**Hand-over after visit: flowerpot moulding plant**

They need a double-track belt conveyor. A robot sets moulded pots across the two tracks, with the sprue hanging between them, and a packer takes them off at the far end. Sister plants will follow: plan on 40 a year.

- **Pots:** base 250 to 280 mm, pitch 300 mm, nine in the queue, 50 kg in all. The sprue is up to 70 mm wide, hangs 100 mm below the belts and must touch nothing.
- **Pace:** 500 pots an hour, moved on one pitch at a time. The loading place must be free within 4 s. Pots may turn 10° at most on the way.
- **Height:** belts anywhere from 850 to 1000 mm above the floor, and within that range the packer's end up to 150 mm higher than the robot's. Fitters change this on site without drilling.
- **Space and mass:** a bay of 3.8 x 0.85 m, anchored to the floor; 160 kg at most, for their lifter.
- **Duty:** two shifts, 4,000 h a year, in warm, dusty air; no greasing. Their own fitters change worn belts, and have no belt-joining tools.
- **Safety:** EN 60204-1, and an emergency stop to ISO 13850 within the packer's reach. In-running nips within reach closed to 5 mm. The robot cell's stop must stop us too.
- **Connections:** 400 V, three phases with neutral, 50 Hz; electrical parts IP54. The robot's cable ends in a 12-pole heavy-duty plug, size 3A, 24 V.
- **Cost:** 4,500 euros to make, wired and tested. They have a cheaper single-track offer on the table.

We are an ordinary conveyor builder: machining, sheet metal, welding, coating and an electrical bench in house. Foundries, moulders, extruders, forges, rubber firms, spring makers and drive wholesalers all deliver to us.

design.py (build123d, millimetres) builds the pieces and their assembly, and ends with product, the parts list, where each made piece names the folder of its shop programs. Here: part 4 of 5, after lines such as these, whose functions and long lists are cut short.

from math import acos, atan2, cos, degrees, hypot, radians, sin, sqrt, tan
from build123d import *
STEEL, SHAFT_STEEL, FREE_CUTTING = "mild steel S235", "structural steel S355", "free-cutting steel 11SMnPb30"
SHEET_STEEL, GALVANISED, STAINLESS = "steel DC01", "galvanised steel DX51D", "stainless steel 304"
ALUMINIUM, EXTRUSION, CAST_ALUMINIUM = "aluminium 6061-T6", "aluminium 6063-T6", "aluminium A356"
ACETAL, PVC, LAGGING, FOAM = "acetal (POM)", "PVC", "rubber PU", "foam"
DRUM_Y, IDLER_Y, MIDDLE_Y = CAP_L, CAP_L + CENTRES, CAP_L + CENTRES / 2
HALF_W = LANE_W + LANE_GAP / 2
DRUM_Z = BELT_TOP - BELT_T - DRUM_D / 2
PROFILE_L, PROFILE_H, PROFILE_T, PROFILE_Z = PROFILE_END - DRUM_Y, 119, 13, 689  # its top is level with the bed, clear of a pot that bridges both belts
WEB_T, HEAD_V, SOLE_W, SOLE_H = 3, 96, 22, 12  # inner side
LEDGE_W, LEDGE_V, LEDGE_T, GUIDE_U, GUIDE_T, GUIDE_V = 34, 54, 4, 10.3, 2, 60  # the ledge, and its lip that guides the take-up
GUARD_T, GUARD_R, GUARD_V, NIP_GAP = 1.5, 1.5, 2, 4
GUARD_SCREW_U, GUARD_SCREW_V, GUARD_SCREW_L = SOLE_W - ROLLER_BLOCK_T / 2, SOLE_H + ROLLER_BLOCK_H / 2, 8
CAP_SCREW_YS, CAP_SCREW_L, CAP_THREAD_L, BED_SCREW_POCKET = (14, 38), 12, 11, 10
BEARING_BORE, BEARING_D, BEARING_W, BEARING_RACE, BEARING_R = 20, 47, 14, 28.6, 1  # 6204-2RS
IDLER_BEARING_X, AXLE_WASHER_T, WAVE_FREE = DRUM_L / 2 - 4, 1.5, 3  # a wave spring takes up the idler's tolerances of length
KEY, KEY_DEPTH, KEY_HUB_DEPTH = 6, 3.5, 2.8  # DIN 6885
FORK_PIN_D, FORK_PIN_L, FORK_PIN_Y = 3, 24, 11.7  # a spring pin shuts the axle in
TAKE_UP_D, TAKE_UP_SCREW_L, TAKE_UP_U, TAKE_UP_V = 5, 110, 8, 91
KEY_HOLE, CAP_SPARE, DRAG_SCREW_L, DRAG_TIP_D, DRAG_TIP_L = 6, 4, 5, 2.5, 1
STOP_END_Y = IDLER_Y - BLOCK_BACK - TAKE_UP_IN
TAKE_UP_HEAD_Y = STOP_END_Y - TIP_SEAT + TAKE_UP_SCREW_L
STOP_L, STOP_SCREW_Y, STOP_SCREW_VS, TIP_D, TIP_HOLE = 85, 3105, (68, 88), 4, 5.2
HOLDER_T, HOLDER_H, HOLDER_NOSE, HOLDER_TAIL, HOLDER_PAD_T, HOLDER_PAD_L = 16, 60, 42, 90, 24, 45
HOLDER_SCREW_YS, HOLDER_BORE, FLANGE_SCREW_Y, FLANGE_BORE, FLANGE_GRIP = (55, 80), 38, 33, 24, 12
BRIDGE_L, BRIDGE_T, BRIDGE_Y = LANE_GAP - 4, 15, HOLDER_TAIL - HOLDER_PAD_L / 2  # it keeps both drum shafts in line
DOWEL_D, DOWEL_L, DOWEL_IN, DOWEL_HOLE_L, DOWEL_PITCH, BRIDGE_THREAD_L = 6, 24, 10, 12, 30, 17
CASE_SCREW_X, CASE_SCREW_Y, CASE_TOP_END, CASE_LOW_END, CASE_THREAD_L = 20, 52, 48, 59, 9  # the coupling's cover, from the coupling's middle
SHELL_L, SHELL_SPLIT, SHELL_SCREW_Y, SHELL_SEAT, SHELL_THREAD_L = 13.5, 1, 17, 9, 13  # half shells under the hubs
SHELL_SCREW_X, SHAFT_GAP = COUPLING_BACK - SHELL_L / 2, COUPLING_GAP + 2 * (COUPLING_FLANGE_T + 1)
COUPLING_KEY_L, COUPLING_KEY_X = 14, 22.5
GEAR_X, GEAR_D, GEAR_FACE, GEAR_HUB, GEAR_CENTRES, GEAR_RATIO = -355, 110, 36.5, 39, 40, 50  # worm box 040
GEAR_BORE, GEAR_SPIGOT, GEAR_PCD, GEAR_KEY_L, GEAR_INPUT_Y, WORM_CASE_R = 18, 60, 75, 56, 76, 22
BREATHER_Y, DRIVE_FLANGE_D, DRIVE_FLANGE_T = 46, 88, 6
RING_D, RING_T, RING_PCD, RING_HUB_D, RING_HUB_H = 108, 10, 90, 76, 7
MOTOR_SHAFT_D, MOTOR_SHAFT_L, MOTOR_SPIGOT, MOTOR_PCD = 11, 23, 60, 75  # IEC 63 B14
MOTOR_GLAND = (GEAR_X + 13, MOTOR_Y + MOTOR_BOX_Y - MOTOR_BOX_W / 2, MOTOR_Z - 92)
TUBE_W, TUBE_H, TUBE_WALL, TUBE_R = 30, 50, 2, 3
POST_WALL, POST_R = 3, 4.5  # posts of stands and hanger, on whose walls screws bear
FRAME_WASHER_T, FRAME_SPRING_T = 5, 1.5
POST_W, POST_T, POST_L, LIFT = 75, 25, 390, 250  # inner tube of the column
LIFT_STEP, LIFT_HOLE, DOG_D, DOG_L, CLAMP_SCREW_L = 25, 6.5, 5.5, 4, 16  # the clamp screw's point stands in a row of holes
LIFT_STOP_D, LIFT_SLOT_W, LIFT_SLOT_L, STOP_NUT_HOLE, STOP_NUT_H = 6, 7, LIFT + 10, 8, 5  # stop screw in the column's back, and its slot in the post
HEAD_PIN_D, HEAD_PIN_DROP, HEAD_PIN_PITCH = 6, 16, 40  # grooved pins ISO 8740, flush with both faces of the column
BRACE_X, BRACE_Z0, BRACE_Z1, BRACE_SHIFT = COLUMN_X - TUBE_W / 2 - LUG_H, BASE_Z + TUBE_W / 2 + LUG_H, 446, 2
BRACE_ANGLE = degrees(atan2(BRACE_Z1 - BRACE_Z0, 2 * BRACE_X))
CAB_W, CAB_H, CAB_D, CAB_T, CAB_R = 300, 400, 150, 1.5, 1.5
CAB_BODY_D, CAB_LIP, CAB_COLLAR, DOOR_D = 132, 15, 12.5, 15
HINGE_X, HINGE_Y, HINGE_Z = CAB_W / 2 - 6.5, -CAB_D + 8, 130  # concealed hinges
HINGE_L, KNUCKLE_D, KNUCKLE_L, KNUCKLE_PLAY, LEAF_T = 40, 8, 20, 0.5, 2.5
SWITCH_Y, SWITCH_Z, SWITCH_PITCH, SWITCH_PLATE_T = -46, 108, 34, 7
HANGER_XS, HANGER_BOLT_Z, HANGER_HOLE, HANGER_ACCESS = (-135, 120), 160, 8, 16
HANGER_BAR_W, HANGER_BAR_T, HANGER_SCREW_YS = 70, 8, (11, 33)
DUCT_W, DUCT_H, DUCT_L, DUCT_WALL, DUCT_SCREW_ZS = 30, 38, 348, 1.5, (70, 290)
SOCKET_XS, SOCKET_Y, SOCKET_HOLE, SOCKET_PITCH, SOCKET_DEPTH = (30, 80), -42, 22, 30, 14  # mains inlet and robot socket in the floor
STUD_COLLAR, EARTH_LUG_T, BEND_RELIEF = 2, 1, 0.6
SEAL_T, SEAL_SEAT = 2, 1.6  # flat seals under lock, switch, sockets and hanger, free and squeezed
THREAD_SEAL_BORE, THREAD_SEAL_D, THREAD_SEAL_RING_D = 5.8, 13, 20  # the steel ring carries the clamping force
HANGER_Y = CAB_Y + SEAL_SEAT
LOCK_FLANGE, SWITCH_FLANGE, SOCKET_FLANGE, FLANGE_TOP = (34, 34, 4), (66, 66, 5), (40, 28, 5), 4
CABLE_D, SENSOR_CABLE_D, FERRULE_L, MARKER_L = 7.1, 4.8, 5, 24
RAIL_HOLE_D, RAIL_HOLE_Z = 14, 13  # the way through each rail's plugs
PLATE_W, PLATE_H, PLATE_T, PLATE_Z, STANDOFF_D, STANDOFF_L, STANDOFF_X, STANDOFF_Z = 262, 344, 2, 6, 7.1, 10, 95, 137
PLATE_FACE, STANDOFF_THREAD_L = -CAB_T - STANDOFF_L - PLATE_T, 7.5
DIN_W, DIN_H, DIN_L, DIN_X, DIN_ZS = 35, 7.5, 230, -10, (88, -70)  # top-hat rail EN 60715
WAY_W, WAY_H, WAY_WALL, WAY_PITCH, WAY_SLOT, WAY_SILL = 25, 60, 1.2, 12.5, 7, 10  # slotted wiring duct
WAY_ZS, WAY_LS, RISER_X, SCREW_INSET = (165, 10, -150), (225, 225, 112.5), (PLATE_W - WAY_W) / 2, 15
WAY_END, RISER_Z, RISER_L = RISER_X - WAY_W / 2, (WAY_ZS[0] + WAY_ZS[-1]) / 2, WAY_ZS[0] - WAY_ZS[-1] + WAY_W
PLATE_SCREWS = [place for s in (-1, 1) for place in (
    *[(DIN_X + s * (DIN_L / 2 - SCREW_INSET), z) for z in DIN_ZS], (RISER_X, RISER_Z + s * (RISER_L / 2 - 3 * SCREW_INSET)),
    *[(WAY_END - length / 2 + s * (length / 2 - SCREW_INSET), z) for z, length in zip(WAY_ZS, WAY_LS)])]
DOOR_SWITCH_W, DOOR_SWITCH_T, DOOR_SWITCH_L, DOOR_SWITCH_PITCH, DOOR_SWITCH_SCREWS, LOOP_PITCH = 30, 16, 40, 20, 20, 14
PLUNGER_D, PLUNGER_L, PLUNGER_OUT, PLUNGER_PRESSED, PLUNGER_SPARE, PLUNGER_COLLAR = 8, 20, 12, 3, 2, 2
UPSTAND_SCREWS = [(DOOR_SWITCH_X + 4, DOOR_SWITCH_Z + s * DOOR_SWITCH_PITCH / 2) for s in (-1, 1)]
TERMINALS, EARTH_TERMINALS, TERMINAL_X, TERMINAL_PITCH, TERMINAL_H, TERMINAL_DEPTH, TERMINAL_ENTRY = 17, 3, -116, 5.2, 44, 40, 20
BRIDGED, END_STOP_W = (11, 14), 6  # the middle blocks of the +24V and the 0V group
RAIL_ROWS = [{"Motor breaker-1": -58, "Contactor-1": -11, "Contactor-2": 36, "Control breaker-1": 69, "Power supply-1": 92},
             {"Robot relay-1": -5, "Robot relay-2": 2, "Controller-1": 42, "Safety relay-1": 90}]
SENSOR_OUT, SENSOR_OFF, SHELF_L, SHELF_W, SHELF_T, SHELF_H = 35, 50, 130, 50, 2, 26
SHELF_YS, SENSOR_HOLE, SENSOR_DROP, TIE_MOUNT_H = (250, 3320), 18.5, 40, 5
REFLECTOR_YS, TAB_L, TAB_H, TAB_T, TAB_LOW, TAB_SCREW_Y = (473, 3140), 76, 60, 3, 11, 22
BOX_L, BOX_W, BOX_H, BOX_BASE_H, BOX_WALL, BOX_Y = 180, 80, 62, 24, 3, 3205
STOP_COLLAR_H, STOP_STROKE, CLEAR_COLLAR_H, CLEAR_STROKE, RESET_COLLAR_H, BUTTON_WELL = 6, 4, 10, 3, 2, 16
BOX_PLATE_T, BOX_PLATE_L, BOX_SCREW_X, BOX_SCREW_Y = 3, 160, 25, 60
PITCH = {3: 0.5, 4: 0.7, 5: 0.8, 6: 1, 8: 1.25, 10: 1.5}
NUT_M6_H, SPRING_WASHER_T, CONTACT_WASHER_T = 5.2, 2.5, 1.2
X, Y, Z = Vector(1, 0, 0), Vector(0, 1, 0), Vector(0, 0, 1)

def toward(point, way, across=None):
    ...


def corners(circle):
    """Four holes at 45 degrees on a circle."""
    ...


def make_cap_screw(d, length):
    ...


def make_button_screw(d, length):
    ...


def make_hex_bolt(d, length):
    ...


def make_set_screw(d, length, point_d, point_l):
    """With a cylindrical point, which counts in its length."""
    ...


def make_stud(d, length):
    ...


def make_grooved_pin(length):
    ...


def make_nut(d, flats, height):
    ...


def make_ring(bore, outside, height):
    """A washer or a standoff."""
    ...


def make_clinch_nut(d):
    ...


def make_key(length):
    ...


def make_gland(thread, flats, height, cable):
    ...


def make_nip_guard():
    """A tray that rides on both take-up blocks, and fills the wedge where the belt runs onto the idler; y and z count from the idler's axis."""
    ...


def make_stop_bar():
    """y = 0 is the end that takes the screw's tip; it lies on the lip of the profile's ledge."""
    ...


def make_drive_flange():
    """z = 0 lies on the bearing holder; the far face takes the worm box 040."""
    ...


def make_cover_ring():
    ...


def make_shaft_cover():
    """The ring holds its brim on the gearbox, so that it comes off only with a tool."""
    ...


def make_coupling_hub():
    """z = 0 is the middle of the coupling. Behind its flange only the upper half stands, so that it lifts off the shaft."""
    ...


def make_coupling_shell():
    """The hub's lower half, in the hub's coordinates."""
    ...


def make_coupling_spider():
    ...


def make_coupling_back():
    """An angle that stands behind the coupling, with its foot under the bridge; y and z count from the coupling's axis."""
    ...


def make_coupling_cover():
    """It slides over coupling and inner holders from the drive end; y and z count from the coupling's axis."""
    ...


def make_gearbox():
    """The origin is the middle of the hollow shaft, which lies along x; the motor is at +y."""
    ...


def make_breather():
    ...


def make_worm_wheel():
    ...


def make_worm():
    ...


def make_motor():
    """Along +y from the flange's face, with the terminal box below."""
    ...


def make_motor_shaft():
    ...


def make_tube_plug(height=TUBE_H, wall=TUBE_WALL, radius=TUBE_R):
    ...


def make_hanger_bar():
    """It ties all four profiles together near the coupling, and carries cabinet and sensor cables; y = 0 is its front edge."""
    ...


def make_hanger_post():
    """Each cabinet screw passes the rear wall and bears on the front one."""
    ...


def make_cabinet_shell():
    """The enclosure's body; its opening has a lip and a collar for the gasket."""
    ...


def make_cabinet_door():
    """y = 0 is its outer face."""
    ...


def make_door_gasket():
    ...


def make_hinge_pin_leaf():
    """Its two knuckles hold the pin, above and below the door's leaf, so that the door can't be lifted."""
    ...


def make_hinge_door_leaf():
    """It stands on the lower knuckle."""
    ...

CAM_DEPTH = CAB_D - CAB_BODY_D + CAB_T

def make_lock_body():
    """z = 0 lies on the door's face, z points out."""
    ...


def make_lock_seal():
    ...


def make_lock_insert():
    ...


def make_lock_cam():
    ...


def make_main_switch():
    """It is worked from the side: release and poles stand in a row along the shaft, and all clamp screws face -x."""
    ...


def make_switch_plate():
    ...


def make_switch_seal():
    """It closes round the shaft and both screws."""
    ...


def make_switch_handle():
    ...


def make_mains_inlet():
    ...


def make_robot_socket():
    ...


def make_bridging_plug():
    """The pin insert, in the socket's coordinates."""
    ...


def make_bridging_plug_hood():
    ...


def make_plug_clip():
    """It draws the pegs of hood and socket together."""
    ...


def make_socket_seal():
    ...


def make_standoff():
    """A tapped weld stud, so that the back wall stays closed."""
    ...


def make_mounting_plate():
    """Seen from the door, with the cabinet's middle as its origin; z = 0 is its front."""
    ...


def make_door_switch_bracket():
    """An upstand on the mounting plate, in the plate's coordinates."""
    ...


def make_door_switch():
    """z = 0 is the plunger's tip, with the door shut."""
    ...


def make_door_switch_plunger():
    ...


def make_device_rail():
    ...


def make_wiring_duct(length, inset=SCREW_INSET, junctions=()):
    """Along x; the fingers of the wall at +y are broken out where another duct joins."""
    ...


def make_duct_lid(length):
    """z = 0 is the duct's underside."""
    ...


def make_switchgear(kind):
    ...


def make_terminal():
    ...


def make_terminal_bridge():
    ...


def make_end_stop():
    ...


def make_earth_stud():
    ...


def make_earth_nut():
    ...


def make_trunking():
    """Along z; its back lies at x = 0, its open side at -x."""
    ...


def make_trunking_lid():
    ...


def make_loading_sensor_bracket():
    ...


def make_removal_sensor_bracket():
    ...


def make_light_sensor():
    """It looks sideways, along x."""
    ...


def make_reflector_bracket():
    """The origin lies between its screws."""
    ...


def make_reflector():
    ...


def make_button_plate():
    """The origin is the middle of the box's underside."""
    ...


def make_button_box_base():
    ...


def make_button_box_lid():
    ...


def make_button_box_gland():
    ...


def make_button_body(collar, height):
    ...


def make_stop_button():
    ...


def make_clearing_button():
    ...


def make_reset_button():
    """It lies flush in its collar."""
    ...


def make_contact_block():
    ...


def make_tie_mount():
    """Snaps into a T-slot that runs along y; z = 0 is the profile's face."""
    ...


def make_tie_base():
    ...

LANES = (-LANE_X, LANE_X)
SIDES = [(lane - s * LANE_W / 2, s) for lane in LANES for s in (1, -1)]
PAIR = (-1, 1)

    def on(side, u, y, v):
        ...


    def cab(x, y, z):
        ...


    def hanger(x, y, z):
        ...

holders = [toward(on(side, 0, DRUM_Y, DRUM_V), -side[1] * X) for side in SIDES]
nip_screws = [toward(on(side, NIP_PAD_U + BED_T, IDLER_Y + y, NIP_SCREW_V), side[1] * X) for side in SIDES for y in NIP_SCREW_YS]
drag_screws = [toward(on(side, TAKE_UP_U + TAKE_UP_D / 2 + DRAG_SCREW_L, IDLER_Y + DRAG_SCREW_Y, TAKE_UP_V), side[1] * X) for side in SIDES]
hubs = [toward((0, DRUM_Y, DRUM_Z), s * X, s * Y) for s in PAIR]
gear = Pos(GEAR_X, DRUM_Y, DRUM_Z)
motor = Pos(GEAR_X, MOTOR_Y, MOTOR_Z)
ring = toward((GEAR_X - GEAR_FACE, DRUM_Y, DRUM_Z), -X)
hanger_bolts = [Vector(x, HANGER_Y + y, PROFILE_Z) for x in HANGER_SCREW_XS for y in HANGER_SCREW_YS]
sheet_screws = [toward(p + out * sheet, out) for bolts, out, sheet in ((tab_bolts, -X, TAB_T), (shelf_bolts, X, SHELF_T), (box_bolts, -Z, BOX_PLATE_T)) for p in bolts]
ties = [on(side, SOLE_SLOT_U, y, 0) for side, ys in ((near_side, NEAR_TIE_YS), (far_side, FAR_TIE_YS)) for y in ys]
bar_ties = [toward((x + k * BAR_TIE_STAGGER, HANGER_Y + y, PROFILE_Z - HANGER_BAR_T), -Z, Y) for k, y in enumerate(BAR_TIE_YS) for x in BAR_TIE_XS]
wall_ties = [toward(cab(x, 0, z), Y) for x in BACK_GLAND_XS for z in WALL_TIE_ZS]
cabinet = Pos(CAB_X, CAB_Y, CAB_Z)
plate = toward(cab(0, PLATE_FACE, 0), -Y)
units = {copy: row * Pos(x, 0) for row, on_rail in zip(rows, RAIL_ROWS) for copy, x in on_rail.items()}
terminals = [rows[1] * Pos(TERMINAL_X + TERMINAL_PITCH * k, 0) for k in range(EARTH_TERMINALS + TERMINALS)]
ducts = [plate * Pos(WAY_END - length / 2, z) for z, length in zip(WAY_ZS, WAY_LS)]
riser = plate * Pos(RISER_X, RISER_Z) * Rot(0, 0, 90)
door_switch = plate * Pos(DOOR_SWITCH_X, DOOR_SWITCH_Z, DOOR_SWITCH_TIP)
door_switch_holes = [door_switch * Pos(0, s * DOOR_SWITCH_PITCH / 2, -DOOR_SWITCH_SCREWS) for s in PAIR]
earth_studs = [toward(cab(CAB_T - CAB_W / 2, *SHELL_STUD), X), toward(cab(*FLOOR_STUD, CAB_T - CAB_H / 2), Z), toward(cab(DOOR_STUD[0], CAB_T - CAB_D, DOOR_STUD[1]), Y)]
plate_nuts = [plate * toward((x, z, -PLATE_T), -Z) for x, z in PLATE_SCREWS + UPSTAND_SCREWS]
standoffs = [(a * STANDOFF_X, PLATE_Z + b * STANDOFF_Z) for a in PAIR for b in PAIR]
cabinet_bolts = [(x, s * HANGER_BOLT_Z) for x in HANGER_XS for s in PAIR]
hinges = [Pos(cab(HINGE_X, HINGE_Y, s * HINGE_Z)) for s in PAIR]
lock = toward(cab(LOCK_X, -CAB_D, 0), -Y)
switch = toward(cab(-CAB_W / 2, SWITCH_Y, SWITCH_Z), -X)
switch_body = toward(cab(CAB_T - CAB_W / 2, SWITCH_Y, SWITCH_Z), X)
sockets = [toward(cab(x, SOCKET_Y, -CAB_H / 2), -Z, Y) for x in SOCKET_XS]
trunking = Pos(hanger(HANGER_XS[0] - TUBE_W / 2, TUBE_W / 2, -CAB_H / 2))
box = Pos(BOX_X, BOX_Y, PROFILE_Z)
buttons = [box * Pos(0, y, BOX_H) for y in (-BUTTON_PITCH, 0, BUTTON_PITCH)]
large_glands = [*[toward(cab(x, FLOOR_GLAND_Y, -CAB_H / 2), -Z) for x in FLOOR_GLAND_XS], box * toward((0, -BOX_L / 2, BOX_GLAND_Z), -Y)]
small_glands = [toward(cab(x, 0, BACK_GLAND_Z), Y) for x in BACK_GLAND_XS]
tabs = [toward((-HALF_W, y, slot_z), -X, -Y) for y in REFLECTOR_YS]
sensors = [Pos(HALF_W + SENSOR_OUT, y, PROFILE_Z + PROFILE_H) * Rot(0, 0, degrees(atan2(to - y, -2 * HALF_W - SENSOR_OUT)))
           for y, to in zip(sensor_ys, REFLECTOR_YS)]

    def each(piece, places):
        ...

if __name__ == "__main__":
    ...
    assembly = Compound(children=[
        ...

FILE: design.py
        *each(make_cap_screw(TAKE_UP_D, TAKE_UP_SCREW_L), [toward(on(side, TAKE_UP_U, TAKE_UP_HEAD_Y, TAKE_UP_V), Y) for side in SIDES]),  # Take-up screw
        *each(make_set_screw(4, DRAG_SCREW_L, DRAG_TIP_D, DRAG_TIP_L), drag_screws),  # Take-up drag screw
        *each(make_nip_guard(), [Pos(x, IDLER_Y, DRUM_Z) for x in LANES]),  # Nip guard
        *each(make_button_screw(4, GUARD_SCREW_L), nip_screws),  # Nip guard screw, thread lock
        *each(make_stop_bar(), [Pos(on(side, TAKE_UP_U, STOP_END_Y, GUIDE_V)) for side in SIDES]),  # Stop bar
        *each(make_cap_screw(6, 12), [toward(on(side, 0, STOP_SCREW_Y, v), -side[1] * X) for side in SIDES for v in STOP_SCREW_VS]),  # Stop bar screw

        *each(make_coupling_hub(), hubs),  # Coupling hub
        hubs[0] * make_coupling_spider(),  # Coupling spider-1
        *each(make_coupling_shell(), hubs),  # Coupling shell
        *each(make_key(COUPLING_KEY_L), [Pos(s * COUPLING_KEY_X, DRUM_Y, DRUM_Z + BEARING_BORE / 2 - KEY_DEPTH) for s in PAIR]),  # Coupling key
        *each(make_cap_screw(6, 20), [hub * toward((s * SHELL_SCREW_Y, -SHELL_SEAT, SHELL_SCREW_X), -Y) for hub in hubs for s in PAIR]),  # Coupling screw, thread lock
        Pos(0, DRUM_Y, DRUM_Z) * make_coupling_back(),  # Coupling back-1
        Pos(0, DRUM_Y, DRUM_Z) * make_coupling_cover(),  # Coupling cover-1
        *each(make_button_screw(4, 10), [toward((s * CASE_SCREW_X, DRUM_Y + CASE_SCREW_Y, DRUM_Z - HOLDER_H / 2 - BRIDGE_T - 2 * GUARD_T), -Z) for s in PAIR]),  # Coupling cover screw
        gear * Pos(0, 0, GEAR_BORE / 2 - KEY_DEPTH) * make_key(GEAR_KEY_L),  # Gearbox key-1
        holders[0] * Pos(0, 0, HOLDER_T) * make_drive_flange(),  # Drive flange-1
        *each(make_cap_screw(6, 25), [holders[0] * Pos(s * FLANGE_SCREW_Y, 0, HOLDER_T + FLANGE_GRIP) for s in PAIR]),  # Drive flange screw, thread lock
        *each(make_hex_bolt(6, 16), [gear * toward((GEAR_FACE + DRIVE_FLANGE_T, y, z), X) for y, z in corners(GEAR_PCD)]),  # Gearbox bolt, thread lock
        gear * make_gearbox(),  # Gearbox-1
        gear * Pos(0, BREATHER_Y, GEAR_CENTRES + WORM_CASE_R + 1) * make_breather(),  # Breather-1
        gear * make_worm_wheel(),  # Worm wheel-1
        gear * Pos(0, 0, GEAR_CENTRES) * make_worm(),  # Worm-1
        motor * make_motor(),  # Motor-1
        motor * make_motor_shaft(),  # Motor shaft-1
        *each(make_stud(5, 26), [motor * toward((x, -16, z), -Y) for x, z in corners(MOTOR_PCD)]),  # Motor stud
        *each(make_nut(5, 8, 4.7), [motor * toward((x, -10, z), -Y) for x, z in corners(MOTOR_PCD)]),  # Motor nut, thread lock
        toward(MOTOR_GLAND, -Y) * make_gland(16, 19, 25, CABLE_D),  # Motor gland-1
        ring * make_cover_ring(),  # Cover ring-1
        *each(make_cap_screw(5, 20), [ring * Pos(a, b, RING_T) for a, b in corners(RING_PCD)]),  # Cover ring screw, thread lock
        ring * make_shaft_cover(),  # Shaft cover-1

        Pos(0, HANGER_Y, PROFILE_Z) * make_hanger_bar(),  # Hanger bar-1
        *each(make_hanger_post(), [Pos(hanger(x, TUBE_W / 2, -CAB_H / 2)) for x in HANGER_XS]),  # Hanger post
        *each(make_tube_plug(TUBE_W, POST_WALL, POST_R), [toward(hanger(x, TUBE_W / 2, -CAB_H / 2), -Z) for x in HANGER_XS]),  # Hanger post plug
        *each(make_ring(6.4, 14, CONTACT_WASHER_T), [toward(p - Z * HANGER_BAR_T, -Z) for p in hanger_bolts]),  # Hanger washer
        *each(make_cap_screw(6, 16), [toward(p - Z * (HANGER_BAR_T + CONTACT_WASHER_T), -Z) for p in hanger_bolts]),  # Hanger screw
        *each(make_ring(6.4, 14, CONTACT_WASHER_T), [toward(hanger(x, POST_WALL, z), Y) for x, z in cabinet_bolts]),  # Cabinet washer
        *each(make_cap_screw(6, 12), [toward(hanger(x, POST_WALL + CONTACT_WASHER_T, z), Y) for x, z in cabinet_bolts]),  # Cabinet screw
        *each(make_ring(THREAD_SEAL_D, THREAD_SEAL_RING_D, SEAL_SEAT), [toward(cab(x, 0, z), Y) for x, z in cabinet_bolts]),  # Thread seal ring
        *each(make_ring(THREAD_SEAL_BORE, THREAD_SEAL_D, SEAL_T), [toward(cab(x, (SEAL_SEAT - SEAL_T) / 2, z), Y) for x, z in cabinet_bolts]),  # Thread seal
        *each(make_clinch_nut(6), [toward(cab(x, -CAB_T, z), -Y) for x, z in cabinet_bolts]),  # Clinch nut
        cabinet * make_cabinet_shell(),  # Cabinet shell-1
        cabinet * Pos(0, -CAB_D, 0) * make_cabinet_door(),  # Cabinet door-1
        toward(cab(0, CAB_T - CAB_D, 0), Y) * make_door_gasket(),  # Door gasket-1
        *each(make_hinge_pin_leaf(), hinges),  # Hinge pin leaf
        *each(make_hinge_door_leaf(), hinges),  # Hinge door leaf
        *each(make_grooved_pin(HINGE_L), [p * Pos(0, 0, HINGE_L / 2) for p in hinges]),  # Hinge pin
        lock * make_lock_body(),  # Lock body-1
        lock * make_lock_insert(),  # Lock insert-1
        lock * make_lock_seal(),  # Lock seal-1
        lock * Pos(0, 0, -CAB_T - 4) * Rot(0, 0, 30) * make_nut(16, 19, 4),  # Lock nut-1

        lock * Pos(0, 0, -CAM_DEPTH) * make_lock_cam(),  # Lock cam-1
        lock * toward((0, 0, -CAM_DEPTH - 3), -Z) * make_button_screw(4, 8),  # Lock cam screw, thread lock-1
        switch_body * make_main_switch(),  # Main switch-1
        switch * make_switch_plate(),  # Switch plate-1
        switch * make_switch_seal(),  # Switch seal-1
        switch * Pos(0, 0, SWITCH_PLATE_T) * make_switch_handle(),  # Switch handle-1
        *each(make_button_screw(4, 16), [switch * Pos(s * SWITCH_PITCH / 2, 0, SWITCH_PLATE_T - 3) for s in PAIR]),  # Switch screw
        sockets[0] * make_mains_inlet(),  # Mains inlet-1
        sockets[1] * make_robot_socket(),  # Robot socket-1
        sockets[1] * make_bridging_plug(),  # Bridging plug-1
        sockets[1] * make_bridging_plug_hood(),  # Bridging plug hood-1
        sockets[1] * make_plug_clip(),  # Plug clip-1
        *each(make_socket_seal(), sockets),  # Socket seal
        *each(make_button_screw(3, 10), [p * Pos(s * SOCKET_PITCH / 2, 0, FLANGE_TOP) for p in sockets for s in PAIR]),  # Socket screw
        *each(make_nut(3, 5.5, 2.4), [p * Pos(s * SOCKET_PITCH / 2, 0, -CAB_T - 2.4) for p in sockets for s in PAIR]),  # Socket nut
        *each(make_gland(16, 19, 25, CABLE_D), large_glands[:2]),  # Cable gland
        large_glands[2] * make_button_box_gland(),  # Button box gland-1
        *each(make_nut(16, 22, 5), [p * Pos(0, 0, -wall - 5) for p, wall in zip(large_glands, (CAB_T, CAB_T, BOX_WALL))]),  # Cable gland nut
        *each(make_gland(12, 15, 22, SENSOR_CABLE_D), small_glands),  # Sensor cable gland
        *each(make_nut(12, 17, 5), [p * Pos(0, 0, -CAB_T - 5) for p in small_glands]),  # Sensor gland nut
        *each(make_standoff(), [plate * Pos(x, z, -PLATE_T) for x, z in standoffs]),  # Standoff
        plate * make_mounting_plate(),  # Mounting plate-1
        *each(make_clinch_nut(4), plate_nuts),  # Mounting plate nut
        *each(make_button_screw(5, 8), [plate * Pos(x, z) for x, z in standoffs]),  # Mounting plate screw
        *each(make_device_rail(), [plate * Pos(DIN_X, z) for z in DIN_ZS]),  # Device rail
        *each(make_wiring_duct(WAY_LS[0]), ducts[:2]),  # Wiring duct
        *each(make_duct_lid(WAY_LS[0]), ducts[:2]),  # Wiring duct lid
        ducts[2] * make_wiring_duct(WAY_LS[2]),  # Short duct-1
        ducts[2] * make_duct_lid(WAY_LS[2]),  # Short duct lid-1
        riser * make_wiring_duct(RISER_L, 3 * SCREW_INSET, [z - RISER_Z for z in WAY_ZS]),  # Upright duct-1
        riser * make_duct_lid(RISER_L),  # Upright duct lid-1
        *each(make_button_screw(4, 6), [plate * Pos(x, z, 1) for x, z in PLATE_SCREWS]),  # Device rail screw
        plate * make_door_switch_bracket(),  # Door switch bracket-1
        *each(make_button_screw(4, 6), [plate * Pos(x, z, PLATE_T) for x, z in UPSTAND_SCREWS]),  # Door switch bracket screw
        *each(make_clinch_nut(4), [p * toward((-DOOR_SWITCH_T / 2 - PLATE_T, 0, 0), -X) for p in door_switch_holes]),  # Door switch nut
        door_switch * make_door_switch(),  # Door switch-1
        door_switch * make_door_switch_plunger(),  # Door switch plunger-1
        *each(make_cap_screw(4, 20), [p * toward((DOOR_SWITCH_T / 2, 0, 0), X) for p in door_switch_holes]),  # Door switch screw
        units["Motor breaker-1"] * make_switchgear("Motor breaker"),  # Motor breaker-1
        *each(make_switchgear("Contactor"), [units["Contactor-1"], units["Contactor-2"]]),  # Contactor
        units["Control breaker-1"] * make_switchgear("Control breaker"),  # Control breaker-1
        units["Power supply-1"] * make_switchgear("Power supply"),  # Power supply-1
        units["Controller-1"] * make_switchgear("Controller"),  # Controller-1
        units["Safety relay-1"] * make_switchgear("Safety relay"),  # Safety relay-1
        *each(make_switchgear("Robot relay"), [units["Robot relay-1"], units["Robot relay-2"]]),  # Robot relay
        *each(make_terminal(), terminals[:EARTH_TERMINALS]),  # Earth terminal
        *each(make_terminal(), terminals[EARTH_TERMINALS:]),  # Terminal
        *each(make_terminal_bridge(), [terminals[EARTH_TERMINALS + n - 1] * Pos(0, 0, TERMINAL_DEPTH) for n in BRIDGED]),  # Terminal bridge
        *each(make_end_stop(), [terminals[k] * Pos(s * (TERMINAL_PITCH + END_STOP_W) / 2, 0) for k, s in ((0, -1), (-1, 1))]),  # Rail end stop
        *each(make_earth_stud(), earth_studs),  # Earth stud
        *each(make_earth_nut(), [p * Pos(0, 0, STUD_COLLAR + EARTH_LUG_T) for p in earth_studs]),  # Earth nut
        trunking * make_trunking(),  # Trunking-1
        trunking * make_trunking_lid(),  # Trunking lid-1
        *each(make_button_screw(3, 6), [trunking * toward((-DUCT_WALL, 0, z), -X) for z in DUCT_SCREW_ZS]),  # Trunking screw

        Pos(HALF_W, SHELF_YS[0], PROFILE_Z + PROFILE_H) * make_loading_sensor_bracket(),  # Loading sensor bracket-1
        Pos(HALF_W, SHELF_YS[1], PROFILE_Z + PROFILE_H) * make_removal_sensor_bracket(),  # Removal sensor bracket-1
        *each(make_light_sensor(), sensors),  # Light sensor
        *each(make_nut(18, 24, 4), [p * Pos(0, 0, z) for p in sensors for z in (0, -SHELF_T - 4)]),  # Sensor nut
        *each(make_reflector_bracket(), tabs),  # Reflector bracket
        *each(make_reflector(), [p * Pos(0, TAB_H - TAB_LOW - 16, -5) for p in tabs]),  # Reflector
        *each(make_button_screw(6, 10), sheet_screws),  # Bracket screw
        box * make_button_plate(),  # Button plate-1
        *each(make_button_screw(4, 12), [box * toward((a * BOX_SCREW_X, b * BOX_SCREW_Y, -BOX_PLATE_T), -Z) for a in PAIR for b in PAIR]),  # Button box screw
        box * make_button_box_base(),  # Button box base-1
        box * make_button_box_lid(),  # Button box lid-1
        buttons[0] * make_button_body(35, STOP_COLLAR_H),  # Emergency stop body-1
        buttons[0] * make_stop_button(),  # Emergency stop button-1
        buttons[1] * make_button_body(30, CLEAR_COLLAR_H),  # Clearing button body-1
        buttons[1] * make_clearing_button(),  # Clearing button-1
        buttons[2] * make_button_body(29, RESET_COLLAR_H),  # Reset button body-1
        buttons[2] * make_reset_button(),  # Reset button-1
        *each(make_nut(22, 27, 5), [p * Pos(0, 0, -BOX_WALL - 5) for p in buttons]),  # Button nut
        buttons[0] * Pos(0, 0, -20) * make_contact_block(),  # Emergency stop contacts-1
        buttons[1] * Pos(0, 0, -20) * make_contact_block(),  # Clearing button contact-1
        buttons[2] * Pos(0, 0, -20) * make_contact_block(),  # Reset button contact-1
        *each(make_tie_mount(), [toward(p, -Z) for p in ties]),  # Tie mount
        *each(make_tie_base(), [*wall_ties, *bar_ties]),  # Tie base
    ])

    def named(piece, *numbers):
        return [f"{piece}-{n}" for n in numbers]

    def share(piece, k, count):
        """The copies of the k-th lane, stand or side, when each has so many."""
        return named(piece, *range(k * count + 1, (k + 1) * count + 1))

    def every(piece, count):
        return share(piece, 0, count)

    def put(copies, way=None, travel=60, **more):
        return {"put": [copies] if isinstance(copies, str) else copies, **({"from": list(way), "travel": travel} if way else {}), **more}

    def group(name, *steps):
        return {"group": name, "steps": list(steps)}

    def made(material, finish, *names):
        return {name: {"folder": name.lower().replace(" ", "_").replace("-", "_"), "material": material, "finish": finish} for name in names}

    def bought(name, material, finish, grams, *threads, **more):
        return {"bought": name, "material": material, "finish": finish, "grams": grams, **({"threads": list(threads)} if threads else {}), **more}

    def thread(d, pitch, start, end, male=False):
        start, end = [(0, 0, p) if isinstance(p, (int, float)) else p for p in (start, end)]
        return {"male": male, "d": d, "pitch": pitch, "from": list(start), "to": list(end)}

    BLACK, GREY, ZINC, BLACK_PLASTIC, GREY_PLASTIC = "#141416 paint", "#a9adad paint", "zinc steel", "black plastic", "#a4a8a8 plastic"
    GEARBOX = "worm gearbox 040, ratio 50, round housing, hollow shaft 18, input IEC 63 B14"
    MOTOR = "three-phase motor IEC 63 B14, 400 V 180 W, 1370 rpm, IP54"
    COUPLING, ROLLER = "jaw coupling size 24, short half-shell clamp hubs, bores 20 keyed", "conveyor roller 30 x 180 with ball bearings, axle 8"
    ENCLOSURE = f"wall enclosure {CAB_W} x {CAB_H} x {CAB_D}, sheet steel, IP65"
    HINGE = "concealed hinge of the wall enclosure, three knuckles, grooved pin 5"
    LOCK, SWITCH = "quarter-turn cabinet lock, double bit", "main switch, rotary, 3-pole 400 V 20 A, lockable, with undervoltage release 400 V 50 Hz and two leading contacts"
    INTERLOCK, THREAD_SEAL = "limit switch with sprung plunger, 1 NO, 400 V 4 A", "bonded thread seal M6, NBR in a steel ring"
    TRUNKING, BOX = "cable trunking 30 x 38 with lid", "push-button enclosure, 3 places, IP65"
    STOP, CLEAR = "emergency stop switch 22 mm, latching, 2 NC, 24 V 4 A", "push-button switch 22 mm, 1 NO, 24 V 4 A"
    RESET = "push-button switch 22 mm, flush, 1 NO, 24 V 4 A"
    PLUG = "plug, heavy-duty size 3A, 12 poles, 24 V 10 A, in a closed hood with its seal, IP65"
    gland_in_motor = Vector(MOTOR_GLAND) - motor.position

    pieces = {
        **made(STEEL, BLACK, "Rail", "Cross carrier", "Head pad", "Post", "Foot tube", "Cross tube", "Brace lug", "Button plate"),
        **made(STEEL, GREY, "Column", "Far column", "Hanger bar", "Hanger post", "Drum tube", "Drum plug"),
        **made(STEEL, ZINC, "Brace tube", "Brace rod", "Nut plate", "Take-up block", "Far take-up block", "Idler tube"),
        **made(SHAFT_STEEL, "steel", "Drive shaft", "Driven shaft", "Idler axle"),
        **made(FREE_CUTTING, ZINC, "Idler hub"),
        **made(CAST_ALUMINIUM, BLACK, "Head bracket", "Column head", "Drive cap left", "Drive cap right", "Idler cap left", "Idler cap right"),
        **made(ALUMINIUM, "aluminium", "Cross member", "Roller block", "Stop bar", "Bearing holder", "Inner bearing holder", "Far inner bearing holder", "Holder bridge",
               "Drive flange", "Cover ring"),
        **made(EXTRUSION, "anodised aluminium", "Side profile left", "Side profile right"),
        **made(GALVANISED, ZINC, "Slider bed", "Roller guard", "Nip guard", "Drum guard", "Coupling back", "Coupling cover", "Mounting plate", "Door switch bracket"),
        **made(STAINLESS, "stainless steel", "Bearing cover", "Loading sensor bracket", "Removal sensor bracket", "Reflector bracket"),
        **made(PVC, "#a01c20 plastic", "Inner strip", "Drive end strip", "Motor side strip", "Idler end strip", "Sensor side strip"),
        **made(ACETAL, BLACK_PLASTIC, "Shaft cover"),
        **made(LAGGING, "black rubber", "Drum lagging"),
        **{name: {"bought": standard, "finish": ZINC} for name, standard in {
            "Head bracket screw": "ISO4762 M6x16", "Pivot bolt": "ISO4017 M10x35", "Tilt lock screw": "ISO4762 M6x25",
            "Foot lock nut": "ISO4035 M10", "Brace pin": "ISO4762 M6x35", "Brace rod pin": "ISO4762 M6x30",
            "Brace pin nut": "ISO7040 M6", "Brace clamp bolt": "ISO4017 M8x20", "Bed screw": "ISO4762 M5x16", "Ledge screw": "ISO4762 M5x14",
            "Frame screw, thread lock": "ISO4762 M6x16", "End cap screw": f"ISO4762 M4x{CAP_SCREW_L}", "Roller block screw": "ISO4762 M4x12",
            "Holder screw, thread lock": "ISO4762 M8x25", "Bridge bolt, thread lock": "ISO4017 M8x30", "Roller guard screw": f"ISO7380 M4x{GUARD_SCREW_L}",
            "Door switch screw": "ISO4762 M4x20", "Door switch nut": "CLINCH M4", "Door switch bracket screw": "ISO7380 M4x6",
            "Bearing cover screw": "ISO7380 M6x12", "Coupling cover screw": "ISO7380 M4x10", "Height stop screw, thread lock": f"ISO7380 M{LIFT_STOP_D}x12",
            "Coupling screw, thread lock": "ISO4762 M6x20", "Drive flange screw, thread lock": "ISO4762 M6x25", "Gearbox bolt, thread lock": "ISO4017 M6x16",
            "Cover ring screw, thread lock": "ISO4762 M5x20", "Hanger screw": "ISO4762 M6x16", "Cabinet screw": "ISO4762 M6x12",
            "Clinch nut": "CLINCH M6", "Lock cam screw, thread lock": "ISO7380 M4x8", "Switch screw": "ISO7380 M4x16", "Socket screw": "ISO7380 M3x10",
            "Socket nut": "ISO4032 M3", "Mounting plate screw": "ISO7380 M5x8", "Mounting plate nut": "CLINCH M4",
            "Device rail screw": "ISO7380 M4x6", "Trunking screw": "ISO7380 M3x6", "Bracket screw": "ISO7380 M6x10",
            "Button box screw": "ISO7380 M4x12", "Nip guard screw, thread lock": f"ISO7380 M4x{GUARD_SCREW_L}"}.items()},
        "Stop bar screw": {"bought": "ISO4762 M6x12", "finish": "blackened steel"},
        "Column clamp screw": bought(f"set screw with dog point ISO 4028 M8 x {CLAMP_SCREW_L}, with locking patch", "alloy steel 42CrMo4", ZINC, 4,
                                     thread(8, 1.25, 0, DOG_L - CLAMP_SCREW_L, True)),
        "Bridge dowel": {"bought": f"ISO2338 {DOWEL_D}x{DOWEL_L}"},
        "Column head pin": bought(f"grooved pin ISO 8740 {HEAD_PIN_D} x {TUBE_W}", FREE_CUTTING, ZINC, 6.6),
        "Fork pin": bought(f"spring pin ISO 8752 {FORK_PIN_D} x {FORK_PIN_L}", "spring steel", "blackened steel", 0.8),
        "Take-up screw": bought(f"socket cap screw M{TAKE_UP_D} x {TAKE_UP_SCREW_L}, 8.8, fully threaded up to the head", "bolt steel 23MnB4", ZINC, 15,
                                thread(TAKE_UP_D, PITCH[TAKE_UP_D], 0, -TAKE_UP_SCREW_L, True)),
        "Take-up drag screw": bought(f"set screw with nylon tip M4 x {DRAG_SCREW_L - DRAG_TIP_L}", "alloy steel 42CrMo4", "blackened steel", 0.3,
                                     thread(4, 0.7, 0, DRAG_TIP_L - DRAG_SCREW_L, True)),
        "Motor stud": bought("stud DIN 835 M5 x 16", "bolt steel 23MnB4", "blackened steel", 3, thread(5, 0.8, 0, -26, True)),
        "Motor nut, thread lock": {"bought": "ISO4032 M5", "finish": "blackened steel"},
        "Bearing inner ring": {"bought": "BEARING 6204"},
        "Bearing outer ring": {"bought": "BEARING 6204"},
        "Cable gland": {"bought": "GLAND M16", "finish": "#c8cbcb plastic"},
        "Motor gland": {"bought": "GLAND M16", "finish": BLACK_PLASTIC},
        "Sensor cable gland": {"bought": "GLAND M12", "finish": GREY_PLASTIC},
        "Button box gland": bought("cable gland M16x1.5 with bend protection", "PA6", "#c8cbcb plastic", 10, thread(16, 1.5, 0, -8, True)),
        "Cable gland nut": bought("gland lock nut M16x1.5", "PA6", GREY_PLASTIC, 2, thread(16, 1.5, 0, 5)),
        "Sensor gland nut": bought("gland lock nut M12x1.5", "PA6", GREY_PLASTIC, 1, thread(12, 1.5, 0, 5)),
        "Pivot washer": bought("conical spring washer DIN 6796 M10, free height 3.2", "spring steel", ZINC, 6),
        "Frame washer": bought(f"spacer washer 6.4 x 14 x {FRAME_WASHER_T}", STEEL, ZINC, 4.8),
        "Frame spring washer": bought("conical spring washer DIN 6796 M6, free height 2", "spring steel", ZINC, 1.4),
        "Idler washer": bought(f"shim ring DIN 988 20 x 28 x {AXLE_WASHER_T}", STEEL, "steel", 3.5),
        "Idler wave washer": bought(f"wave spring washer 20.5 x 27 x 0.4, free height {WAVE_FREE}, 100 N at {AXLE_WASHER_T}", "spring steel", "blackened steel", 0.8),
        **dict.fromkeys(("Cabinet washer", "Hanger washer"), bought("toothed contact washer M6, 6.4 x 14 x 1.2", "spring steel", ZINC, 1.1)),
        **{name: bought("weld nut DIN 929 M8", STEEL, finish, 6, thread(8, 1.25, 0, 6.5)) for name, finish in (("Weld nut", GREY), ("Brace weld nut", ZINC))},  # coated with their tubes
        "Stop weld nut": bought(f"weld nut DIN 929 M{LIFT_STOP_D}", STEEL, GREY, 3, thread(LIFT_STOP_D, PITCH[LIFT_STOP_D], 0, STOP_NUT_H)),
        "Rivet nut": bought("blind rivet nut M10", STEEL, ZINC, 9, thread(10, 1.5, -1.5, 17)),
        "Slot nut": bought("slot nut B8 M6, with a sprung ball, and teeth that cut the anodising", STEEL, ZINC, 13, thread(6, 1, -0.6, -8.2)),
        "Tube plug": bought("ribbed tube plug 50 x 30", "LDPE", BLACK_PLASTIC, 9),
        "Rail plug": bought(f"ribbed tube plug 50 x 30 with a hole of {RAIL_HOLE_D}", "LDPE", BLACK_PLASTIC, 8),
        "Hanger post plug": bought("ribbed tube plug 30 x 30", "LDPE", BLACK_PLASTIC, 5),
        "Thread seal ring": bought(THREAD_SEAL, STEEL, ZINC, 2.3),
        "Thread seal": bought(THREAD_SEAL, "rubber", "black rubber", 0.3),
        "Standoff": bought(f"tapped weld stud ISO 13918 IT M5 x {STANDOFF_L}", STEEL, "copper", 2, thread(5, 0.8, 0, -STANDOFF_THREAD_L)),
        "Levelling foot": bought("levelling foot 45, stud M10", STEEL, BLACK_PLASTIC, 65, thread(10, 1.5, 20, 72, True)),  # its pad is PA6
        "Anchor foot": bought("levelling foot 56 with anchor lug, stud M10", STEEL, ZINC, 190, thread(10, 1.5, 20, 72, True)),
        "Belt": bought("endless conveyor belt 200 x 2 x 6830, PVC on polyester fabric", "rubber", "#1f6475 plastic", 3200),
        "Return roller": bought(ROLLER, "PVC", GREY_PLASTIC, 90),
        "Return roller axle": bought(ROLLER, STEEL, ZINC, 78),
        "Coupling hub": bought(COUPLING, ALUMINIUM, "aluminium", 80, *[
            thread(6, 1, (s * SHELL_SCREW_Y, SHELL_SPLIT / 2, SHELL_SCREW_X), (s * SHELL_SCREW_Y, SHELL_SPLIT / 2 + SHELL_THREAD_L, SHELL_SCREW_X)) for s in PAIR]),
        "Coupling shell": bought(COUPLING, ALUMINIUM, "aluminium", 29),
        "Coupling spider": bought("coupling spider size 24, 98 Shore A", "rubber PU", "#d0283c plastic", 18),
        "Coupling key": bought(f"parallel key DIN 6885 A 6x6x{COUPLING_KEY_L}", "steel C45", "steel", 4),
        "Gearbox key": bought(f"parallel key DIN 6885 A 6x6x{GEAR_KEY_L}", "steel C45", "steel", 15),
        "Gearbox": bought(GEARBOX, "aluminium A380", BLACK, 1450, *[thread(6, 1, (GEAR_FACE, y, z), (GEAR_FACE - 12, y, z)) for y, z in corners(GEAR_PCD)],
                          *[thread(5, 0.8, (-GEAR_FACE, y, z), (12 - GEAR_FACE, y, z)) for y, z in corners(RING_PCD)]),
        "Breather": bought(GEARBOX, STEEL, ZINC, 12),
        "Worm wheel": bought(GEARBOX, "bronze CuSn12", "bronze", 650),
        "Worm": bought(GEARBOX, "case-hardening steel 16MnCr5", "steel", 250),
        "Motor": bought(MOTOR, "aluminium A380", BLACK, 3200, *[thread(5, 0.8, (x, 0, z), (x, 12, z)) for x, z in corners(MOTOR_PCD)],
                        thread(16, 1.5, gland_in_motor, gland_in_motor + Y * 10)),
        "Motor shaft": bought(MOTOR, "steel C45", "steel", 1100),
        "Circlip": bought("circlip DIN 471 20 x 1.2", "spring steel", "blackened steel", 2),
        "Cabinet shell": bought(f"{ENCLOSURE}: its body, with cut-outs to order", SHEET_STEEL, GREY, 3930),
        "Cabinet door": bought(f"{ENCLOSURE}: its door", SHEET_STEEL, GREY, 1620),
        "Door gasket": bought("foam gasket, as it comes on the wall enclosure's door", FOAM, "black rubber", 15),
        "Hinge pin leaf": bought(HINGE, STEEL, GREY, 8),
        "Hinge door leaf": bought(HINGE, STEEL, GREY, 6),
        "Hinge pin": bought(HINGE, STEEL, ZINC, 7),
        "Lock body": bought(LOCK, "zinc", GREY, 35, thread(16, 1, 0, 0.1 - CAM_DEPTH, True)),
        "Lock insert": bought(LOCK, "zinc", "dark grey paint", 9, thread(4, 0.7, -CAM_DEPTH - 2.8, 7.2 - CAM_DEPTH)),
        "Lock nut": bought("lock body nut M16x1", STEEL, ZINC, 4, thread(16, 1, 0, 4)),
        "Lock cam": bought("cam 23 for a quarter-turn lock", STEEL, ZINC, 10),
        "Main switch": bought(SWITCH, "PA6 V0", "dark grey plastic", 130, *[thread(4, 0.7, (s * SWITCH_PITCH / 2, 0, 0), (s * SWITCH_PITCH / 2, 0, 12)) for s in PAIR]),
        "Switch plate": bought(SWITCH, "PA6 V0", BLACK_PLASTIC, 20),
        "Switch handle": bought(SWITCH, "PA6 V0", BLACK_PLASTIC, 25),
        "Door switch": bought(INTERLOCK, "PA6 V0", "dark grey plastic", 32),
        "Door switch plunger": bought(INTERLOCK, "PA6 V0", "red plastic", 2),
        "Mains inlet": bought("panel plug, heavy-duty size 3A, 4 poles + PE, 400 V 10 A", "zinc", GREY, 50),
        "Robot socket": bought("panel socket, heavy-duty size 3A, 12 poles, 24 V 10 A", "zinc", GREY, 50),
        "Bridging plug": bought(PLUG, "PC", GREY_PLASTIC, 14),
        "Bridging plug hood": bought(PLUG, "PC", GREY_PLASTIC, 10),
        "Plug clip": bought("locking clip for heavy-duty size 3A", STAINLESS, "stainless steel", 14),
        "Socket seal": bought("flange gasket for heavy-duty size 3A, NBR", "rubber", "black rubber", 1.6),
        "Switch seal": bought("front gasket 66 x 66 x 2, NBR", "rubber", "black rubber", 10),
        "Lock seal": bought("gasket 34 x 34 x 2 for a quarter-turn lock, NBR", "rubber", "black rubber", 2),
        "Device rail": bought("top-hat rail EN 60715 35 x 7.5, 230 long", STEEL, ZINC, 80),
        **{name + part: bought(f"slotted wiring duct {WAY_W} x {WAY_H} with lid, {length:g} long", "PVC", GREY_PLASTIC, round(length * grams))
           for name, length in (("Wiring duct", WAY_LS[0]), ("Short duct", WAY_LS[2]), ("Upright duct", RISER_L)) for part, grams in (("", 0.2), (" lid", 0.06))},
        "Terminal bridge": bought("plug-in bridge, 3 poles, pitch 5.2, 24 A", "copper", "red plastic", 2),
        "Rail end stop": bought("snap-on end stop for top-hat rail 35", "PA6 V0", GREY_PLASTIC, 5),
        "Earth stud": bought("earthing weld stud M6 x 10 with collar", STEEL, "copper", 5, thread(6, 1, STUD_COLLAR, 12, True)),
        "Earth nut": bought("serrated flange nut DIN 6923 M6", STEEL, ZINC, 3, thread(6, 1, 0, 6)),
        "Motor breaker": bought("motor protection breaker 400 V, 0.63 to 1 A", "PA6 V0", GREY_PLASTIC, 260),
        "Contactor": bought("contactor 400 V 4 kW, 1 NC mirror contact, coil 24 V 3 W", "PA6 V0", GREY_PLASTIC, 200),
        "Control breaker": bought("circuit breaker 230 V C 2 A", "PA6 V0", "white plastic", 120),
        "Power supply": bought("rail power supply 230 V to 24 V 30 W", "PC V0", "dark grey plastic", 130),
        "Controller": bought("logic controller 24 V 3 W, 8 inputs, 4 relay outputs", "PC V0", GREY_PLASTIC, 240),
        "Safety relay": bought("safety relay 24 V 2 W, two channels, monitored manual reset, 4 NO", "PA6 V0", "yellow plastic", 190),
        "Robot relay": bought("interface relay 24 V 0.2 W with socket, 6.2 wide", "PA6 V0", "blue plastic", 35),
        "Earth terminal": bought("earth terminal block 2.5 mm2", "PA6 V0", "green plastic", 10),
        "Terminal": bought("terminal block 2.5 mm2, 800 V 24 A", "PA6 V0", GREY_PLASTIC, 7),
        "Trunking": bought(TRUNKING, "PVC", "#858a86 plastic", 75),
        "Trunking lid": bought(TRUNKING, "PVC", "#858a86 plastic", 25),
        "Light sensor": bought("retro-reflective light sensor M18, radial, 24 V 0.5 W, M12 plug", "PBT-GF30", "#2f6fc0 plastic", 25, thread(18, 1, 10 - SENSOR_DROP, 9, True)),
        "Sensor nut": bought("sensor nut M18x1", "PA6", "#24508c plastic", 1, thread(18, 1, 0, 4)),
        "Reflector": bought("prism reflector 74 x 28, self-adhesive", "acrylic", "dark grey plastic", 10),
        "Button box base": bought(BOX, "PC", BLACK_PLASTIC, 110, *[thread(4, 0.7, (a * BOX_SCREW_X, b * BOX_SCREW_Y, 0), (a * BOX_SCREW_X, b * BOX_SCREW_Y, 10)) for a in PAIR for b in PAIR]),
        "Button box lid": bought(BOX, "PC", "#d4d6d6 plastic", 120),
        "Emergency stop body": bought(STOP, "PA6", "#e0a818 plastic", 12, thread(22, 1.5, 0, -20, True)),
        "Emergency stop button": bought(STOP, "PA6", "#d42a20 plastic", 25),
        "Emergency stop contacts": bought(STOP, "PA6", "dark grey plastic", 22),
        "Clearing button body": bought(CLEAR, "PA6", "#c8cbcb plastic", 10, thread(22, 1.5, 0, -20, True)),
        "Clearing button": bought(CLEAR, "PA6", "white plastic", 6),
        "Clearing button contact": bought(CLEAR, "PA6", "dark grey plastic", 14),
        "Reset button body": bought(RESET, "PA6", GREY_PLASTIC, 8, thread(22, 1.5, 0, -20, True)),
        "Reset button": bought(RESET, "PA6", GREY_PLASTIC, 3),
        "Reset button contact": bought(RESET, "PA6", "dark grey plastic", 14),
        "Button nut": bought("push-button nut M22x1.5", "PA6", BLACK_PLASTIC, 2, thread(22, 1.5, 0, 5)),
        "Tie base": bought("self-adhesive cable tie mount 19 x 19", "PA6", BLACK_PLASTIC, 1),
        "Tie mount": bought("snap-in two-way cable tie mount for slot 8", "PA6", BLACK_PLASTIC, 1),
    }

    # Axes
    door_corner = (CAB_W / 2 - CAB_T - HINGE_X, DOOR_D - CAB_D - HINGE_Y)  # the door's flange meets the collar
    door_open = degrees(acos((CAB_W / 2 - CAB_LIP - HINGE_X) / hypot(door_corner[0] + CAB_T, door_corner[1])) - atan2(door_corner[1], door_corner[0] + CAB_T))
    brace_rise = BRACE_Z1 - BRACE_Z0
    brace_swing = degrees(atan2(brace_rise + LIFT, 2 * BRACE_X)) - BRACE_ANGLE
    brace_stroke = hypot(brace_rise + LIFT, 2 * BRACE_X) - hypot(brace_rise, 2 * BRACE_X)

    def joint(name, kind, base, moves, at, axis, **more):
        return {"name": name, "type": kind, "on": base, "moves": moves, "at": list(at), "axis": list(axis), **more}

    bodies = {
        "frame": ["Rail-1"],
        "drums": ["Drive shaft-1", "Driven shaft-1", *every("Drum tube", 2), *every("Drum plug", 4), *every("Drum lagging", 2), *every("Bearing inner ring", 4),
                  *every("Coupling hub", 2), *every("Coupling shell", 2), "Coupling spider-1", *every("Coupling key", 2), *every("Coupling screw, thread lock", 4),
                  "Gearbox key-1", "Worm wheel-1"],
        "rotor": ["Motor shaft-1", "Worm-1"],
        "door": ["Cabinet door-1", "Door gasket-1", *every("Hinge door leaf", 2), "Lock body-1", "Lock seal-1", "Lock nut-1", "Earth stud-3", "Earth nut-3"],
        "lock": ["Lock insert-1", "Lock cam-1", "Lock cam screw, thread lock-1"],
        "switch handle": ["Switch handle-1"],
        "door plunger": ["Door switch plunger-1"],
        "stop button": ["Emergency stop button-1"],
        "clearing button": ["Clearing button-1"],
        "reset button": ["Reset button-1"],
    }
    joints = [
        joint("belt drive", "hinge", "frame", "drums", (0, DRUM_Y, DRUM_Z), -X),
        joint("motor", "hinge", "frame", "rotor", motor.position, Y),
        joint("door", "hinge", "frame", "door", hinges[0].position, Z, range=[0, door_open], after={"door lock": 90}, holds_by="hand"),
        joint("door lock", "hinge", "door", "lock", lock.position, -Y, range=[0, 90], holds_by=["Lock insert-1", "Lock body-1"]),  # when shut, the gasket also presses the cam on the lip
        joint("main switch", "hinge", "frame", "switch handle", switch.position, X, range=[0, 90], holds_by=["Switch handle-1", "Main switch-1"]),
        joint("door switch", "slide", "frame", "door plunger", door_switch.position, -Y, range=[-PLUNGER_SPARE, PLUNGER_PRESSED]),
        joint("emergency stop", "slide", "frame", "stop button", buttons[0].position, -Z, range=[0, STOP_STROKE], holds_by=["Emergency stop button-1", "Emergency stop body-1"]),
        joint("clearing button", "slide", "frame", "clearing button", buttons[1].position, -Z, range=[0, CLEAR_STROKE], holds_by=["Clearing button-1", "Clearing button body-1"]),
        joint("reset button", "slide", "frame", "reset button", buttons[2].position, -Z, range=[0, CLEAR_STROKE], holds_by=["Reset button-1", "Reset button body-1"]),
    ]
    stops = [
        {"joint": "door", "at": door_open, "between": ["Cabinet door-1", "Cabinet shell-1"]},
        *[{"joint": "door switch", "at": end, "between": ["Door switch plunger-1", "Door switch-1"]} for end in (-PLUNGER_SPARE, PLUNGER_PRESSED)],
        {"joint": "emergency stop", "at": STOP_STROKE, "between": ["Emergency stop button-1", "Emergency stop body-1"]},
        {"joint": "clearing button", "at": CLEAR_STROKE, "between": ["Clearing button-1", "Clearing button body-1"]},
        {"joint": "reset button", "at": CLEAR_STROKE, "between": ["Reset button-1", "Reset button body-1"]},
    ]
    couples = [{"follows": "motor", "drive": "belt drive", "ratio": GEAR_RATIO, "between": ["Worm-1", "Worm wheel-1"], "unit": True}]
    loops = []
    profiles = ["Side profile left-1", "Side profile right-1", "Side profile left-2", "Side profile right-2"]
    shafts = ["Drive shaft-1", "Driven shaft-1"]
    holder_copies = ["Bearing holder-1", "Inner bearing holder-1", "Far inner bearing holder-1", "Bearing holder-2"]
    contact_blocks = ["Emergency stop contacts-1", "Clearing button contact-1", "Reset button contact-1"]
    duct_copies = [*every("Wiring duct", 2), "Short duct-1", "Upright duct-1"]
    wall_bases, bar_bases = every("Tie base", len(wall_ties)), every("Tie base", len(wall_ties + bar_ties))[len(wall_ties):]
    joins = [  # welds are MIG; the enclosure comes with its hinges and studs welded on
        *[[rail, carrier, "weld"] for rail in every("Rail", 2) for carrier in every("Cross carrier", 2)],
        *[[f"Head pad-{n + 1}", f"Rail-{n % 2 + 1}", "weld"] for n in range(4)],
        *[[post, "Hanger bar-1", "weld"] for post in every("Hanger post", 2)],
        *[[leaf, "Cabinet shell-1", "weld"] for leaf in every("Hinge pin leaf", 2)],
        *[[leaf, "Cabinet door-1", "weld"] for leaf in every("Hinge door leaf", 2)],
        *[[f"Hinge pin-{n}", f"Hinge pin leaf-{n}", "press"] for n in (1, 2)],
        *[[dowel, "Holder bridge-1", "press"] for dowel in every("Bridge dowel", 4)],
        *[["Plug clip-1", piece, "clamp"] for piece in ("Robot socket-1", "Bridging plug hood-1")],
        *[[nut, "Cabinet shell-1", "press"] for nut in every("Clinch nut", 4)],
        *[[f"Rail plug-{n + 1}", f"Rail-{n // 2 + 1}", "press"] for n in range(4)],
        *[[f"Hanger post plug-{n}", f"Hanger post-{n}", "press"] for n in (1, 2)],
        *[[stud, "Cabinet shell-1", "weld"] for stud in every("Standoff", 4)],  # stud welds
        *[[f"Earth stud-{n + 1}", f"Cabinet {piece}-1", "weld"] for n, piece in enumerate(("shell", "shell", "door"))],  # stud welds
        *[[nut, "Door switch bracket-1", "press"] for nut in every("Door switch nut", 2)],
        *[[nut, "Mounting plate-1", "press"] for nut in every("Mounting plate nut", len(plate_nuts))],
        *[[duct.replace("-", " lid-"), duct, "snap"] for duct in duct_copies],
        *[[f"Terminal bridge-{k + 1}", f"Terminal-{n + step}", "press"] for k, n in enumerate(BRIDGED) for step in (-1, 0, 1)],  # plugged into spring contacts
        ["Door gasket-1", "Cabinet door-1", "glue"], ["Trunking lid-1", "Trunking-1", "snap"],
        *[[base, "Cabinet shell-1", "glue"] for base in wall_bases], *[[base, "Hanger bar-1", "glue"] for base in bar_bases],
        *[[f"Reflector-{n}", f"Reflector bracket-{n}", "glue"] for n in (1, 2)],
        *[[strip, profiles[0], "snap"] for strip in ("Drive end strip-1", "Motor side strip-1", "Idler end strip-1")],
        ["Inner strip-1", profiles[1], "snap"], ["Inner strip-2", profiles[2], "snap"], ["Sensor side strip-1", profiles[3], "snap"],
        *[[f"Tie mount-{n + 1}", profile, "snap"] for n, p in enumerate(ties) for profile, side in zip(profiles, SIDES) if abs(p.X - side[0]) < SOLE_W],
    ]
    devices = [list(RAIL_ROWS[0]), ["Rail end stop-1", *every("Earth terminal", EARTH_TERMINALS), *every("Terminal", TERMINALS), "Rail end stop-2", *RAIL_ROWS[1]]]
    joins += [[device, f"Device rail-{n + 1}", "snap"] for n, row in enumerate(devices) for device in row]

    # Stands. Each clamp screw's point carries its column in a hole of the post, and the cone behind it takes up the play; the feet set the height between two holes.
    # Column clamps take 2 N m, which opens the slit about 1; brace clamps take 4 N m, and more dents the tubes. The nuts of the brace pins are only snug, so that the braces swing.
    stand_steps = []
